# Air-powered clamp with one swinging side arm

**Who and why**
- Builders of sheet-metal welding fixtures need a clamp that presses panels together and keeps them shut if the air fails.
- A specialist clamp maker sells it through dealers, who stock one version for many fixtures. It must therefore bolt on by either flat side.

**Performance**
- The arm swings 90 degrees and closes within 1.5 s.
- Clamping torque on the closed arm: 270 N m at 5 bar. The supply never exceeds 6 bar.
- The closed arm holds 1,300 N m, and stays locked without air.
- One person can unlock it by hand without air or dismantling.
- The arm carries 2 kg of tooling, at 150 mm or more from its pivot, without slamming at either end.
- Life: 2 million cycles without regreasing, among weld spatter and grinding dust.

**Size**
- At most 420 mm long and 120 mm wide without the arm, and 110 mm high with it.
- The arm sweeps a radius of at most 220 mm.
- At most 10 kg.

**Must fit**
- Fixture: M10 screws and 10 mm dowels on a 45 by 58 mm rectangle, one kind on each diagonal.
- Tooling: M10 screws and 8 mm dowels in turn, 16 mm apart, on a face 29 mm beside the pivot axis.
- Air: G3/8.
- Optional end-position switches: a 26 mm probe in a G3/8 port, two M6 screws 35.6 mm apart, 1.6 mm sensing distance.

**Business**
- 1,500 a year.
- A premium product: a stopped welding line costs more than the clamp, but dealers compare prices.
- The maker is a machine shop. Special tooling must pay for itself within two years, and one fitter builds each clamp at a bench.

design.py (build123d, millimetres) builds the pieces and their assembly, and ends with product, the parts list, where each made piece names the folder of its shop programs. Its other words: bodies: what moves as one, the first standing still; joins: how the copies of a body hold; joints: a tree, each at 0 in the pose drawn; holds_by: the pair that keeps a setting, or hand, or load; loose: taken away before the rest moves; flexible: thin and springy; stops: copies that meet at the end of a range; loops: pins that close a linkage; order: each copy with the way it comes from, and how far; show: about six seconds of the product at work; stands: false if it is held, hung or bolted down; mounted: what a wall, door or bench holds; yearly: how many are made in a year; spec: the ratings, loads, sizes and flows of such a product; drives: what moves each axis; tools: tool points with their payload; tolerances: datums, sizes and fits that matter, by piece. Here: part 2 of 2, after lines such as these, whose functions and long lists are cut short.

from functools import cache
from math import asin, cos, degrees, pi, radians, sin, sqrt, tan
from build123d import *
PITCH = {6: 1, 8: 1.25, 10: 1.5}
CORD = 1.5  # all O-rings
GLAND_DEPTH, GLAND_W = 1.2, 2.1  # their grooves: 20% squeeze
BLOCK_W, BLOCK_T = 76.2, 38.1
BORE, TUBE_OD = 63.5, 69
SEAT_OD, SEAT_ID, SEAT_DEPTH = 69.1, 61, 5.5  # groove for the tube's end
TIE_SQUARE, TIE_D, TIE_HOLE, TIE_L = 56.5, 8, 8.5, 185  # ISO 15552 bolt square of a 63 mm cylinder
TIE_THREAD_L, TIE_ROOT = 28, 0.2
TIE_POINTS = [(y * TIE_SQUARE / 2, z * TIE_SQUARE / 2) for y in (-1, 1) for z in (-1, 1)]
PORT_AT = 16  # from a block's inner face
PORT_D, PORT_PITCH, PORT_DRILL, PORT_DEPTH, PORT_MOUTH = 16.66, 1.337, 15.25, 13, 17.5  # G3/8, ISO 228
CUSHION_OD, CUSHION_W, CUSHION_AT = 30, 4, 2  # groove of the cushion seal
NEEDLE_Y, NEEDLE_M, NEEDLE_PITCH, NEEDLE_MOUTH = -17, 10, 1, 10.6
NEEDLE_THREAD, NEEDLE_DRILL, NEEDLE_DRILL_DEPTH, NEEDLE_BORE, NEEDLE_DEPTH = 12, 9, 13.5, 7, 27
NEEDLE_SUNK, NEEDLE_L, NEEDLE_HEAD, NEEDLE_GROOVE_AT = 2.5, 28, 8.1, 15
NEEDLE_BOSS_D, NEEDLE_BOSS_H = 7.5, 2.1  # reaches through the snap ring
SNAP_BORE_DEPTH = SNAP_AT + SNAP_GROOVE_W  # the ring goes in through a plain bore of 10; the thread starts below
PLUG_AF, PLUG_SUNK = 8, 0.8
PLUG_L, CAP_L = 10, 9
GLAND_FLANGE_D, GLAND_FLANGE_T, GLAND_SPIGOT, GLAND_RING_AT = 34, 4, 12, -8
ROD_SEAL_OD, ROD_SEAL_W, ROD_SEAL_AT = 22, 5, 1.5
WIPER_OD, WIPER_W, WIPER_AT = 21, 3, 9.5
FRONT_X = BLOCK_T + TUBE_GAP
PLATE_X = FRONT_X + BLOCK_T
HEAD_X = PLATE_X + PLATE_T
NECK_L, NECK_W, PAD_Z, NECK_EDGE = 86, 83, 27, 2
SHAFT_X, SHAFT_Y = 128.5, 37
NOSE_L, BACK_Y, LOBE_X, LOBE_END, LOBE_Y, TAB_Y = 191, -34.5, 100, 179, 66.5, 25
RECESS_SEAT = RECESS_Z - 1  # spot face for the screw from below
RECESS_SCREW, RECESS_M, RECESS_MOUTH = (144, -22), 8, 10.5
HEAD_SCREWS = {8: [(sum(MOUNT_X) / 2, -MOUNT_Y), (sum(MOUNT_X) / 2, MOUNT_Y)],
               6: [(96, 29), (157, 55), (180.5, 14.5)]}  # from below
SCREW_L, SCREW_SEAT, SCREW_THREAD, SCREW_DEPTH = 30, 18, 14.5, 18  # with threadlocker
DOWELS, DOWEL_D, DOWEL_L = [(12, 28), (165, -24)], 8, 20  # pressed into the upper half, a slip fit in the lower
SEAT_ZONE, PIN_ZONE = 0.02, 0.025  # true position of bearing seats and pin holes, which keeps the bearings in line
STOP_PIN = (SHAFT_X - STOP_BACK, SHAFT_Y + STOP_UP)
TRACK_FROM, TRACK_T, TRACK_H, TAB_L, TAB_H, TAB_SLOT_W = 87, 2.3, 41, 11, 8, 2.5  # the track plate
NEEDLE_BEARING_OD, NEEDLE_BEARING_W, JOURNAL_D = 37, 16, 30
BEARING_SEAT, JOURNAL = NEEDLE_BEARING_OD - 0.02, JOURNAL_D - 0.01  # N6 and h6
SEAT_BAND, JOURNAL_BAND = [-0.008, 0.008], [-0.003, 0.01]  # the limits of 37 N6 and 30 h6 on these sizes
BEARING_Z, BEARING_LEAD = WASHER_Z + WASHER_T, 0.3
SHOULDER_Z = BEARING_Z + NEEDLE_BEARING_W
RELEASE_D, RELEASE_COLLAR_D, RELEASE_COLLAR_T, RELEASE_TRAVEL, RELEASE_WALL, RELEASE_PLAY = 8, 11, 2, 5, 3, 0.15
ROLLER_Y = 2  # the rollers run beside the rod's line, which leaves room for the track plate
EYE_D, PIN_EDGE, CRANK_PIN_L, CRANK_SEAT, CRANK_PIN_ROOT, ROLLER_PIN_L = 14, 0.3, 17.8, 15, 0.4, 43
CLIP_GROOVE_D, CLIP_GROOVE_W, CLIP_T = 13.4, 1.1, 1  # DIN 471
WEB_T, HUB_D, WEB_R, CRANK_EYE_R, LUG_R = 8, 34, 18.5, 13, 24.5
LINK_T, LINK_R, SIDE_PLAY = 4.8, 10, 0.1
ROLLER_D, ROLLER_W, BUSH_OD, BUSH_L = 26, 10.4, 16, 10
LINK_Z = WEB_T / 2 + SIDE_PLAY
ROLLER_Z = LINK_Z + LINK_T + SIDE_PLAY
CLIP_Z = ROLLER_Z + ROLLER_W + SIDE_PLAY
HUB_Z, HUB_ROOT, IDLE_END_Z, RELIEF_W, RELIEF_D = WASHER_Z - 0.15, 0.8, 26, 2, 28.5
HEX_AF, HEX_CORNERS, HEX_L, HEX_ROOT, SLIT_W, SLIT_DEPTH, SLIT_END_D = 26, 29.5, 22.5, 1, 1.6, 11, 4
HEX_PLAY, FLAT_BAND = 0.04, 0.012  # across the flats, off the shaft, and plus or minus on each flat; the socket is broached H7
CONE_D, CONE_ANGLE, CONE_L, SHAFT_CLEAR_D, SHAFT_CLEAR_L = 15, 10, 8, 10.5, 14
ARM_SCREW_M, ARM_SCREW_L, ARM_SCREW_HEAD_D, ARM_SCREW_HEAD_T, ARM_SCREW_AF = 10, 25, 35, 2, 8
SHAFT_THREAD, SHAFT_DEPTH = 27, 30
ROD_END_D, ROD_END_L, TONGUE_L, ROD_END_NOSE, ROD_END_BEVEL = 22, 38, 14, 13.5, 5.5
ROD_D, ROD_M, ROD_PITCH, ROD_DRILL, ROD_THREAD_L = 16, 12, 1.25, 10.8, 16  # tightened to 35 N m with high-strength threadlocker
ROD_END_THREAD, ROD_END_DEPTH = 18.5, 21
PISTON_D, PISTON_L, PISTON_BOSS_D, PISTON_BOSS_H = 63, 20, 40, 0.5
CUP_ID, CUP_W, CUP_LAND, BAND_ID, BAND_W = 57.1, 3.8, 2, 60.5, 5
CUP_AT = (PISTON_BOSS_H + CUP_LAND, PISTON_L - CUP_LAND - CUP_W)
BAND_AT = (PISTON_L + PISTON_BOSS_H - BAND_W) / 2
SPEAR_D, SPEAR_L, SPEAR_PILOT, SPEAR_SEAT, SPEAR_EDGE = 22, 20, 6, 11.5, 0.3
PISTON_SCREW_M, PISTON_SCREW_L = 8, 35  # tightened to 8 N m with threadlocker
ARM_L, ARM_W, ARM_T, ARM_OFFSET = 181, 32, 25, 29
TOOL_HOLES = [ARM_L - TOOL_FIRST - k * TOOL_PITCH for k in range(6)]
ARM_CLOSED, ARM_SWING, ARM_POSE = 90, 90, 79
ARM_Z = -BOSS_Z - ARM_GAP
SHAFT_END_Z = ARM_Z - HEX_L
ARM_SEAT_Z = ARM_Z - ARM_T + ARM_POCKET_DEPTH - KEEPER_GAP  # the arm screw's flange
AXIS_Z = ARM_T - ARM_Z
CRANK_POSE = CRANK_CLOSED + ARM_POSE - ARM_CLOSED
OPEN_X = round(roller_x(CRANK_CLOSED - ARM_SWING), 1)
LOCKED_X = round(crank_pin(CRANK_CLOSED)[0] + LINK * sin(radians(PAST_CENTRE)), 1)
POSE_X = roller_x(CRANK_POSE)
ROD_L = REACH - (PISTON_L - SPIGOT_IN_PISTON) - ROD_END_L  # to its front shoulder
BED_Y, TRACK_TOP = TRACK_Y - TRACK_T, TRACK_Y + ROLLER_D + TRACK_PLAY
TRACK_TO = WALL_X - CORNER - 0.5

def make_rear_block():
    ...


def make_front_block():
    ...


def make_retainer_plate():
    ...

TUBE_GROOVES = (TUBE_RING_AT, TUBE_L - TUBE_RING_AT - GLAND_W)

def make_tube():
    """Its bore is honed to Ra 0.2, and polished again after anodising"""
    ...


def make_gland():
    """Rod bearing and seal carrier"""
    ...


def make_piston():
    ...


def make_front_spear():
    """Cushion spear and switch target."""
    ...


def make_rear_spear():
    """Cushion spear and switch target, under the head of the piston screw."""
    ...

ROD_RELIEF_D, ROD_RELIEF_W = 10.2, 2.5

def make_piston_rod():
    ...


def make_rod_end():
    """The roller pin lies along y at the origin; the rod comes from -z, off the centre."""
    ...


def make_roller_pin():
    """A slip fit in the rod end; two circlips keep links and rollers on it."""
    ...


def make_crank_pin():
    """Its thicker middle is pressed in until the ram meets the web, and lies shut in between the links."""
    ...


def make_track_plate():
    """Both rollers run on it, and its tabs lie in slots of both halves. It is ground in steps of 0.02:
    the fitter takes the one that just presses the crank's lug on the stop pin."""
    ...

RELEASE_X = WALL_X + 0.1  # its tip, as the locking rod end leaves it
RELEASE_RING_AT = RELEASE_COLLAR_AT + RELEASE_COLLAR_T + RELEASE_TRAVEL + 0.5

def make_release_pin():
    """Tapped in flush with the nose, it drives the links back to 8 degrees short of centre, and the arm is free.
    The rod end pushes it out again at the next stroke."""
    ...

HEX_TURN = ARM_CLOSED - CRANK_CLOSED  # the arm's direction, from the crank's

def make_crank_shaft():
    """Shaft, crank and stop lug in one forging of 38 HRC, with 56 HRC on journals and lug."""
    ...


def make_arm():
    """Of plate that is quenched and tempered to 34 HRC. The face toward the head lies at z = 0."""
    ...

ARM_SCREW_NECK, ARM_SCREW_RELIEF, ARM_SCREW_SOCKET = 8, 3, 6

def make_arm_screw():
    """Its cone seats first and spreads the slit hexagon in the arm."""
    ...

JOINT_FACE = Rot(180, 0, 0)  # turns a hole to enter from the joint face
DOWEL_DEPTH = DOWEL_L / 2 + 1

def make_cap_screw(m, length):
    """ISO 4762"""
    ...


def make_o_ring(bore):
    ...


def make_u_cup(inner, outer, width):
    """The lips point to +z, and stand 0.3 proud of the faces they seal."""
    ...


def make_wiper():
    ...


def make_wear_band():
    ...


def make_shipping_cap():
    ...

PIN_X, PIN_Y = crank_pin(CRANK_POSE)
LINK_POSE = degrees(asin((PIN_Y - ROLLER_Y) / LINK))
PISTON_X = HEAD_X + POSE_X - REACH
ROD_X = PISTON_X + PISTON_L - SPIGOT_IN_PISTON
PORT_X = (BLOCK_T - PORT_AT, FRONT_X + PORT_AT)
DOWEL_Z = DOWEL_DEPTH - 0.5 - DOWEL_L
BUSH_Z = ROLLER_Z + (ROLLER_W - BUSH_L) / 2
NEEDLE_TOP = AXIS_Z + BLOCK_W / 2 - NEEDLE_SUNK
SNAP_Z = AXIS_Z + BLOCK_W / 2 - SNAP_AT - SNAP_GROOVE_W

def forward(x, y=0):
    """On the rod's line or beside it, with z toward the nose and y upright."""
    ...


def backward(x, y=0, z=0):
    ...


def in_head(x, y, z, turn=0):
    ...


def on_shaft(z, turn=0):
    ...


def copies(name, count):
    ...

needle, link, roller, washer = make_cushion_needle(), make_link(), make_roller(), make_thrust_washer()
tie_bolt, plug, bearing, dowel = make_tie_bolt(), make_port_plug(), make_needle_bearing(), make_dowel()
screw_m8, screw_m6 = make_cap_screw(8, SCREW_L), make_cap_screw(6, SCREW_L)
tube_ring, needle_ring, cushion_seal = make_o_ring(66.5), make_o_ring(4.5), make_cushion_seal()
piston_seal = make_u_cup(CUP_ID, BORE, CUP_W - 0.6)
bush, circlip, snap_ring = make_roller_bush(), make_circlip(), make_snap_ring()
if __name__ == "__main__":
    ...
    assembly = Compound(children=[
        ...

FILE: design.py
        on_shaft(-SHOULDER_Z - GLAND_W / 2) * make_o_ring(29.5),  # Shaft O-ring-1
        *[in_head(x, y, DOWEL_Z) * dowel for x, y in DOWELS],  # Dowel
        in_head(*STOP_PIN, DOWEL_Z) * dowel,  # Stop pin-1
        in_head((TRACK_FROM + TRACK_TO) / 2, BED_Y, 0) * Rot(-90, 0, 0) * make_track_plate(),  # Track plate-1
        forward(HEAD_X + RELEASE_X) * make_release_pin(),  # Release pin-1
        forward(HEAD_X + RELEASE_X + RELEASE_RING_AT + GLAND_W / 2) * make_o_ring(5.5),  # Release O-ring-1
        *[in_head(x, y, -SCREW_SEAT) * JOINT_FACE * screw_m8 for x, y in HEAD_SCREWS[8]],  # Housing screw M8
        in_head(*RECESS_SCREW, -RECESS_SEAT) * JOINT_FACE * screw_m8,  # Housing screw M8-3
        *[in_head(x, y, -SCREW_SEAT) * JOINT_FACE * screw_m6 for x, y in HEAD_SCREWS[6]],  # Housing screw M6
        backward(PLATE_X) * make_retainer_plate(),  # Retainer plate-1
        forward(PLATE_X) * make_gland(),  # Gland-1
        forward(PLATE_X + GLAND_RING_AT + GLAND_W / 2) * make_o_ring(22.5),  # Gland O-ring-1
        backward(PLATE_X + ROD_SEAL_AT + ROD_SEAL_W) * make_u_cup(ROD_D, ROD_SEAL_OD, ROD_SEAL_W - 0.5),  # Rod seal-1
        forward(PLATE_X + WIPER_AT) * make_wiper(),  # Wiper-1
        Pos(FRONT_X, 0, AXIS_Z) * make_front_block(),  # Front block-1
        forward(BLOCK_T - SEAT_DEPTH) * make_tube(),  # Tube-1
        Pos(BLOCK_T, 0, AXIS_Z) * make_rear_block(),  # Rear block-1
        *[forward(BLOCK_T - SEAT_DEPTH + z + GLAND_W / 2) * tube_ring for z in TUBE_GROOVES],  # Tube O-ring
        forward(BLOCK_T - CUSHION_AT - CUSHION_W) * cushion_seal,  # Cushion seal-1
        backward(FRONT_X + CUSHION_AT + CUSHION_W) * cushion_seal,  # Cushion seal-2
        *[backward(0, y, z) * tie_bolt for y, z in TIE_POINTS],  # Tie bolt
        *[Pos(x, NEEDLE_Y, NEEDLE_TOP) * needle for x in PORT_X],  # Cushion needle
        *[Pos(x, NEEDLE_Y, NEEDLE_TOP - NEEDLE_GROOVE_AT - GLAND_W / 2) * needle_ring for x in PORT_X],  # Needle O-ring
        *[Pos(x, NEEDLE_Y, SNAP_Z) * snap_ring for x in PORT_X],  # Snap ring
        *[Pos(x, 0, AXIS_Z + BLOCK_W / 2 - PLUG_SUNK) * plug for x in PORT_X],  # Port plug
        Location((PORT_X[1], -BLOCK_W / 2, AXIS_Z), (90, 0, 0)) * make_shipping_cap(),  # Shipping cap-1
        forward(PISTON_X) * make_piston(),  # Piston-1
        backward(PISTON_X + CUP_AT[0] + CUP_W) * piston_seal,  # Piston seal-1
        forward(PISTON_X + CUP_AT[1]) * piston_seal,  # Piston seal-2
        forward(PISTON_X + BAND_AT) * make_wear_band(),  # Wear band-1
        forward(PISTON_X + PISTON_L - GLAND_W / 2) * make_o_ring(12.5),  # Piston O-ring-1
        forward(PISTON_X + PISTON_L) * make_front_spear(),  # Front spear-1
        backward(PISTON_X) * make_rear_spear(),  # Rear spear-1
        backward(PISTON_X - SPEAR_SEAT) * make_cap_screw(PISTON_SCREW_M, PISTON_SCREW_L),  # Piston screw-1
        forward(ROD_X) * make_piston_rod(),  # Piston rod-1
        forward(HEAD_X + POSE_X, ROLLER_Y) * make_rod_end(),  # Rod end-1
        in_head(POSE_X, ROLLER_Y, 0) * make_roller_pin(),  # Roller pin-1
        *[in_head(POSE_X, ROLLER_Y, z) * circlip for z in (-CLIP_Z - CLIP_T, CLIP_Z)],  # Circlip
        *[in_head(POSE_X, ROLLER_Y, z) * roller for z in (-ROLLER_Z - ROLLER_W, ROLLER_Z)],  # Roller
        *[in_head(POSE_X, ROLLER_Y, z) * bush for z in (-BUSH_Z - BUSH_L, BUSH_Z)],  # Roller bush
        *[in_head(POSE_X, ROLLER_Y, z, LINK_POSE) * link for z in (-LINK_Z - LINK_T, LINK_Z)],  # Link
        on_shaft(0, CRANK_POSE) * make_crank_shaft(),  # Crank shaft-1
        in_head(PIN_X, PIN_Y, 0) * make_crank_pin(),  # Crank pin-1
        on_shaft(ARM_Z, ARM_POSE) * make_arm(),  # Arm-1
        on_shaft(ARM_SEAT_Z) * make_arm_screw(),  # Arm screw-1
    ])


# ---- Product
def made(folder, material, finish, *threads):
    return {"folder": folder, "material": material, "finish": finish, **({"threads": list(threads)} if threads else {})}


def thread(male, d, pitch, start, end):
    return {"male": male, "d": d, "pitch": pitch, "from": list(start), "to": list(end)}


def block_threads(way):
    x, top = way * PORT_AT, BLOCK_W / 2
    return [thread(False, PORT_D, PORT_PITCH, (x, 0, top), (x, 0, top - PORT_DEPTH)),
            thread(False, NEEDLE_M, NEEDLE_PITCH, (x, NEEDLE_Y, top - SNAP_BORE_DEPTH), (x, NEEDLE_Y, top - NEEDLE_THREAD))]


def half_bands(side):
    """The bearing seat and the pin holes of a housing half, cut in one set-up and measured from the joint face and the dowel holes."""
    seat = [SHAFT_X, SHAFT_Y, side * (BEARING_Z + SHOULDER_Z) / 2]
    pins = [[x, y, side * DOWEL_DEPTH / 2] for x, y in [*DOWELS, STOP_PIN]]
    return {"datums": [[NECK_L / 2, TRACK_TOP + 4, 0], pins[1], pins[0]],
            "features": [{"at": seat, "size": SEAT_BAND, "position": SEAT_ZONE, "ra": 0.8},
                         *[{"at": pin, "size": "H7", "position": PIN_ZONE, "ra": 0.8} for pin in pins]]}


def shaft_bands():
    """The journals for the needle bearings, and the flats of the hexagon, which are finished in one pass."""
    journals = [[JOURNAL / 2, 0, way * (BEARING_Z + SHOULDER_Z) / 2] for way in (1, -1)]
    flat = Vector(0, (HEX_AF - HEX_PLAY) / 2, ARM_Z - HEX_L / 4)
    flats = [list(flat.rotate(Axis.Z, HEX_TURN + 60 * k)) for k in range(6)]
    return {"datums": [[(JOURNAL_D + HUB_D) / 4, 0, -HUB_Z], journals[1], flats[0]],
            "features": [*[{"at": at, "size": JOURNAL_BAND, "ra": 0.4} for at in journals],
                         *[{"at": at, "place": FLAT_BAND} for at in flats]]}


def rubber(name, grams, finish="black rubber"):
    return {"bought": name, "material": "rubber NBR", "finish": finish, "grams": grams}


def put(names, way=None, travel=0):
    return {"put": [names] if isinstance(names, str) else names, **({"from": way, "travel": travel} if way else {})}


def stretch(name):
    """A seal, split band or ring that is opened or folded into its groove."""
    return {"put": [name], "in_place": "opened"}


def cylinder_end(block, k):
    needle = [put(f"Cushion needle-{k}"), stretch(f"Needle O-ring-{k}")]
    return [put(block), stretch(f"Cushion seal-{k}"), {"group": f"needle {k}", "steps": needle},
            put(f"@needle {k}", UP, 30), stretch(f"Snap ring-{k}"), put(f"Port plug-{k}", UP, 15)]


def bushed_roller(k, way):
    steps = [put(f"Roller-{k}"), put(f"Roller bush-{k}", way, 15)]
    return [{"group": f"roller {k}", "steps": steps}, put(f"@roller {k}", way, 20), stretch(f"Circlip-{k}")]


UP, DOWN, REAR, AHEAD, NEAR = [0, 0, 1], [0, 0, -1], [-1, 0, 0], [1, 0, 0], [0, -1, 0]
ALUMINIUM, ALLOY, FREE_CUTTING = "aluminium 6061-T6", "alloy steel 42CrMo4", "free-cutting steel 11SMnPb30"
BAR, MOST_BAR = 5, 6
CLAMPING_NM, HOLDING_NM = 270, 1300  # on the closed arm
PUSH = pi / 4 * BORE**2 / 10  # N a bar
ROLLER_AT, CRANK_PIN_AT = [HEAD_X + POSE_X, ROLLER_Y, AXIS_Z], [HEAD_X + PIN_X, PIN_Y, AXIS_Z]
OPEN, LOCKED = OPEN_X - POSE_X, LOCKED_X - POSE_X
TOOL_POINT = list((on_shaft(ARM_Z, ARM_POSE) * Pos(TOOL_HOLES[1], -ARM_OFFSET, -ARM_T / 2)).position)

# Supply: filtered air at 5 bar (6 at most) from the fixture's 5/2 valve; the rear port closes the arm and the front
# port opens it. The cell's stop button dumps the air. No switch is fitted, so the clamp has no cable and no board.
product = {
    "name": "Enclosed pneumatic power clamp, 63.5 mm bore, side arm",
    "yearly": 1500,
    "pieces": {
        "Lower housing": made("lower_housing", ALLOY, "blackened steel"),
        "Upper housing": made("upper_housing", ALLOY, "blackened steel"),
        "Cover disc": made("cover_disc", FREE_CUTTING, "blackened steel"),
        "Thrust washer": made("thrust_washer", "phosphor bronze", "bronze"),
        "Retainer plate": made("retainer_plate", ALUMINIUM, "aluminium"),
        "Gland": made("gland", "phosphor bronze", "bronze"),
        "Front block": made("front_block", ALUMINIUM, "aluminium", *block_threads(1)),
        "Rear block": made("rear_block", ALUMINIUM, "aluminium", *block_threads(-1)),
        "Tube": made("tube", ALUMINIUM, "black anodise"),
        "Cushion needle": made("cushion_needle", FREE_CUTTING, "blackened steel",
                               thread(True, NEEDLE_M, NEEDLE_PITCH, (0, 0, -NEEDLE_BOSS_H), (0, 0, -NEEDLE_HEAD))),
        "Piston": made("piston", ALUMINIUM, "aluminium"),
        "Front spear": made("front_spear", FREE_CUTTING, "blackened steel"),
        "Rear spear": made("rear_spear", FREE_CUTTING, "blackened steel"),
        "Piston rod": made("piston_rod", "steel C45", "chrome",
                           thread(True, ROD_M, ROD_PITCH, (0, 0, ROD_L + ROD_RELIEF_W), (0, 0, ROD_L + ROD_THREAD_L))),
        "Rod end": made("rod_end", ALLOY, "steel",
                        thread(False, ROD_M, ROD_PITCH, (-ROLLER_Y, 0, -ROD_END_L), (-ROLLER_Y, 0, ROD_END_THREAD - ROD_END_L))),
        "Roller pin": made("roller_pin", "bearing steel 100Cr6", "steel"),
        "Roller": made("roller", "bearing steel 100Cr6", "steel"),
        "Link": made("link", ALLOY, "blackened steel"),
        "Crank pin": made("crank_pin", "bearing steel 100Cr6", "steel"),
        "Crank shaft": made("crank_shaft", ALLOY, "steel",
                            thread(False, ARM_SCREW_M, PITCH[ARM_SCREW_M], (0, 0, SHAFT_END_Z + SHAFT_CLEAR_L), (0, 0, SHAFT_END_Z + SHAFT_THREAD))),
        "Arm": made("arm", ALLOY, "zinc steel"),
        "Arm screw": made("arm_screw", ALLOY, "blackened steel",
                          thread(True, ARM_SCREW_M, PITCH[ARM_SCREW_M], (0, 0, CONE_L + ARM_SCREW_RELIEF), (0, 0, ARM_SCREW_L))),
        "Tie bolt": made("tie_bolt", "bolt steel 23MnB4", "blackened steel",
                         thread(True, TIE_D, PITCH[TIE_D], (0, 0, TIE_THREAD_L - TIE_L), (0, 0, -TIE_L))),
        "Track plate": made("track_plate", "tool steel O1", "steel"),
        "Release pin": made("release_pin", ALLOY, "blackened steel"),
        "Needle bearing": {"bought": "full complement drawn cup needle bearing F-3016, 30 x 37 x 16, greased", "material": "bearing steel 100Cr6",
                           "finish": "steel", "grams": 35},
        "Roller bush": {"bought": f"wrapped plain bush ISO 3547 {EYE_D} x {BUSH_OD} x {BUSH_L}, lead-free sintered bronze with grease pockets on a steel back, greased",
                        "material": "steel DC01", "finish": "bronze", "grams": 3.5},
        "Dowel": {"bought": f"ISO2338 {DOWEL_D}x{DOWEL_L}"},
        "Stop pin": {"bought": f"hardened dowel pin ISO 8734 {DOWEL_D}x{DOWEL_L}", "material": "bearing steel 100Cr6", "finish": "steel", "grams": 8},
        "Circlip": {"bought": f"circlip DIN 471 {EYE_D}x{CLIP_T}", "material": "spring steel", "finish": "blackened steel", "grams": 0.6, "flexible": True},
        "Snap ring": {"bought": f"snap ring for bores SB {NEEDLE_M}", "material": "stainless spring steel 301", "finish": "steel", "grams": 0.2, "flexible": True},
        "Housing screw M8": {"bought": f"ISO4762 M8x{SCREW_L}", "finish": "blackened steel"},
        "Housing screw M6": {"bought": f"ISO4762 M6x{SCREW_L}", "finish": "blackened steel"},
        "Piston screw": {"bought": f"ISO4762 M{PISTON_SCREW_M}x{PISTON_SCREW_L}", "finish": "blackened steel"},
        "Port plug": {"bought": "socket pipe plug DIN 906 R3/8 with thread sealant", "material": FREE_CUTTING, "finish": "blackened steel", "grams": 13,
                      "threads": [thread(True, PORT_D, PORT_PITCH, (0, 0, 0), (0, 0, -PLUG_L))]},
        "Shipping cap": {"bought": "tapered protection plug for G3/8", "material": "LDPE", "finish": "#c8141e plastic", "grams": 1},
        "Shaft O-ring": {"bought": f"ORING 29.5x{CORD}", "material": "rubber NBR"},
        "Gland O-ring": {"bought": f"ORING 22.5x{CORD}", "material": "rubber NBR"},
        "Tube O-ring": {"bought": f"ORING 66.5x{CORD}", "material": "rubber NBR"},
        "Needle O-ring": {"bought": f"ORING 4.5x{CORD}", "material": "rubber NBR"},
        "Piston O-ring": {"bought": f"ORING 12.5x{CORD}", "material": "rubber NBR"},
        "Release O-ring": {"bought": f"ORING 5.5x{CORD}", "material": "rubber NBR"},
        "Piston seal": rubber("U-cup lip seal 63.5 x 57.1 x 3.2", 2),
        "Rod seal": rubber("U-cup lip seal 16 x 22 x 4.5", 1),
        "Wiper": rubber("rod wiper lip seal 16 x 21 x 3", 0.5),
        "Cushion seal": rubber("cushion lip seal 22 x 30 x 4", 1),
        "Wear band": {"bought": "split guide ring 63.5 x 60.5 x 4.8, bronze-filled PTFE", "material": "PTFE", "finish": "#6b5a3c plastic", "grams": 4, "flexible": True},
    },
    "bodies": {
        "frame": ["Lower housing-1"],
        "slider": ["Piston-1", *copies("Piston seal", 2), "Wear band-1", "Piston O-ring-1", "Front spear-1", "Rear spear-1",
                   "Piston screw-1", "Piston rod-1", "Rod end-1", "Roller pin-1", *copies("Circlip", 2)],
        "lower link": ["Link-1"],
        "upper link": ["Link-2"],
        "lower roller": ["Roller-1", "Roller bush-1"],
        "upper roller": ["Roller-2", "Roller bush-2"],
        "arm": ["Crank shaft-1", "Crank pin-1", "Arm-1", "Arm screw-1"],
        "release": ["Release pin-1", "Release O-ring-1"],
        "cap": ["Shipping cap-1"],
    },
    "joins": [
        ["Needle bearing-1", "Lower housing-1", "press"],
        ["Needle bearing-2", "Upper housing-1", "press"],
        ["Cover disc-1", "Upper housing-1", "press"],
        *[[pin, "Upper housing-1", "press"] for pin in [*copies("Dowel", 2), "Stop pin-1"]],
        *[[f"Roller bush-{k}", f"Roller-{k}", "press"] for k in (1, 2)],
        ["Crank pin-1", "Crank shaft-1", "press"],
    ],

    "joints": [
        {"name": "piston", "type": "slide", "on": "frame", "moves": "slider", "at": [PISTON_X, 0, AXIS_Z], "axis": AHEAD, "range": [OPEN, LOCKED]},
        {"name": "arm", "type": "hinge", "on": "frame", "moves": "arm", "at": [HEAD_X + SHAFT_X, SHAFT_Y, AXIS_Z], "axis": UP},
        *[{"name": body, "type": "hinge", "on": "slider", "moves": body, "at": ROLLER_AT, "axis": UP}
          for body in ["lower link", "upper link", "lower roller", "upper roller"]],
        {"name": "release", "type": "slide", "on": "frame", "moves": "release", "at": [HEAD_X + NOSE_L, 0, AXIS_Z], "axis": AHEAD,
         "range": [-RELEASE_TRAVEL, 0], "holds_by": ["Release O-ring-1", "Upper housing-1"]},
        {"name": "cap", "type": "slide", "on": "frame", "moves": "cap", "at": [PORT_X[1], -BLOCK_W / 2, AXIS_Z], "axis": NEAR,
         "range": [0, 2 * CAP_L], "loose": True},
    ],
    "loops": [{"between": [body, "arm"], "at": CRANK_PIN_AT, "axis": UP} for body in ["lower link", "upper link"]],
    "stops": [{"joint": "piston", "at": OPEN, "between": ["Piston-1", "Rear block-1"]},
              {"joint": "piston", "at": LOCKED, "between": ["Rod end-1", "Lower housing-1"]},
              {"joint": "arm", "at": ARM_CLOSED - ARM_POSE, "between": ["Crank shaft-1", "Stop pin-1"]},
              *[{"joint": "release", "at": at, "between": ["Release pin-1", "Upper housing-1"]} for at in (-RELEASE_TRAVEL, 0)]],
    "drives": [{"joint": "piston", "by": ["Tube-1", "Piston-1"], "rated": round(BAR * PUSH), "peak": round(MOST_BAR * PUSH), "speed": 70}],
    "tools": [{"on": "Arm-1", "at": TOOL_POINT, "payload_kg": 2}],
    # The head is built lying on its upper half, so that its parts and its screws all come from one side. The linkage is
    # greased and pinned together on the bench, and goes in as one: the shaft in its bearing, the gland in its half bore.
    "order": [
        put("Upper housing-1"),
        put("Needle bearing-2", DOWN, 30),
        put([*copies("Dowel", 2), "Stop pin-1"], DOWN, 15),
        put("Thrust washer-2", DOWN, 25),
        put("Track plate-1", DOWN, 25),
        {"group": "release", "steps": [put("Release pin-1"), stretch("Release O-ring-1")]},
        put("@release", DOWN, 10),
        {"group": "linkage", "steps": [
            put("Rod end-1"),
            put("Piston rod-1", REAR, 20),
            put("Roller pin-1", UP, 30),
            put("Link-1", DOWN, 20),
            *bushed_roller(1, DOWN),
            {"group": "crank", "steps": [put("Crank shaft-1"), put("Crank pin-1", UP, 15)]},
            put("@crank", UP, 65),
            put("Link-2", UP, 25),
            *bushed_roller(2, UP),
            put("Retainer plate-1", REAR, 100),
            {"group": "gland", "steps": [put("Gland-1"), stretch("Gland O-ring-1"), stretch("Rod seal-1"), stretch("Wiper-1")]},
            put("@gland", REAR, 100)]},
        put("@linkage", DOWN, 85),
        put("Thrust washer-1", DOWN, 45),
        {"group": "lower half", "steps": [put("Lower housing-1"), put("Shaft O-ring-1", UP, 30), put("Needle bearing-1", UP, 30)]},
        put("@lower half", DOWN, 55),
        put([*copies("Housing screw M8", 3), *copies("Housing screw M6", 3)], DOWN, 50),
        put("Cover disc-1", UP, 10),
        {"group": "front end", "steps": cylinder_end("Front block-1", 2)},
        put("@front end", REAR, 90),
        put("Front spear-1", REAR, 40),
        {"group": "piston", "steps": [put("Piston-1"), stretch("Piston seal-1"), stretch("Piston seal-2"), stretch("Wear band-1"),
                                      put("Piston O-ring-1", AHEAD, 10)]},
        put("@piston", REAR, 25),
        put("Rear spear-1", REAR, 15),
        put("Piston screw-1", REAR, 50),
        {"group": "tube", "steps": [put("Tube-1"), put("Tube O-ring-1", REAR, 10), put("Tube O-ring-2", AHEAD, 10)]},
        put("@tube", REAR, 75),
        {"group": "rear end", "steps": cylinder_end("Rear block-1", 1)},
        put("@rear end", REAR, 15),
        put(copies("Tie bolt", 4), REAR, TIE_L + 5),
        put("Arm-1", DOWN, 25),
        put("Arm screw-1", DOWN, 35),
        put("Shipping cap-1", NEAR, 15),
    ],
    "show": [
        {"move": {"cap": 2 * CAP_L}, "seconds": 0.4},
        {"move": {"piston": OPEN}, "seconds": 1},
        {"move": {"piston": LOCKED}, "seconds": 1.3},
        {"move": {"piston": OPEN}, "seconds": 1.3},
        {"move": {"piston": LOCKED}, "seconds": 1.3},
        {"move": {"release": -RELEASE_TRAVEL, "piston": LOCKED - RELEASE_TRAVEL}, "seconds": 0.3},
        {"move": {"release": 0, "piston": LOCKED}, "seconds": 0.3},
        {"move": {"piston": 0}, "seconds": 0.5},
        {"move": {"cap": 0}, "seconds": 0.4},
    ],
    "tolerances": {"Upper housing": half_bands(1), "Lower housing": half_bands(-1), "Crank shaft": shaft_bands()},
    "stands": False,
    "mounted": ["Upper housing-1"],
    "spec": {
        "grams": 8300,
        "mates": [["Rear block-1", "G3/8"], ["Front block-1", "G3/8"], ["Upper housing-1", "M10"], ["Lower housing-1", "M10"]],
        # The toggle gives this torque only within 3 degrees of the links' dead centre, and 40 N m or more in the free swing
        "work": [{"drive": "piston", "by": "fluid", "out": "arm", "travel": ARM_SWING, "newtons": 1000 * CLAMPING_NM, "rated": round(BAR * PUSH)}],
        "loads": [{"joint": "arm", "newton_metres": HOLDING_NM}, {"in": "Tube-1", "bar": MOST_BAR}],
        "flows": [
            {"of": "air", "bar": MOST_BAR, "in": [PORT_X[0], 3 - BLOCK_W / 2, AXIS_Z], "out": [BLOCK_T + 5, BORE / 3, AXIS_Z], "bore": 8},
            {"of": "air", "bar": MOST_BAR, "in": [PORT_X[1], CAP_L + 2 - BLOCK_W / 2, AXIS_Z], "out": [FRONT_X - 1, BORE / 3, AXIS_Z], "bore": 8},
        ],
    },
}
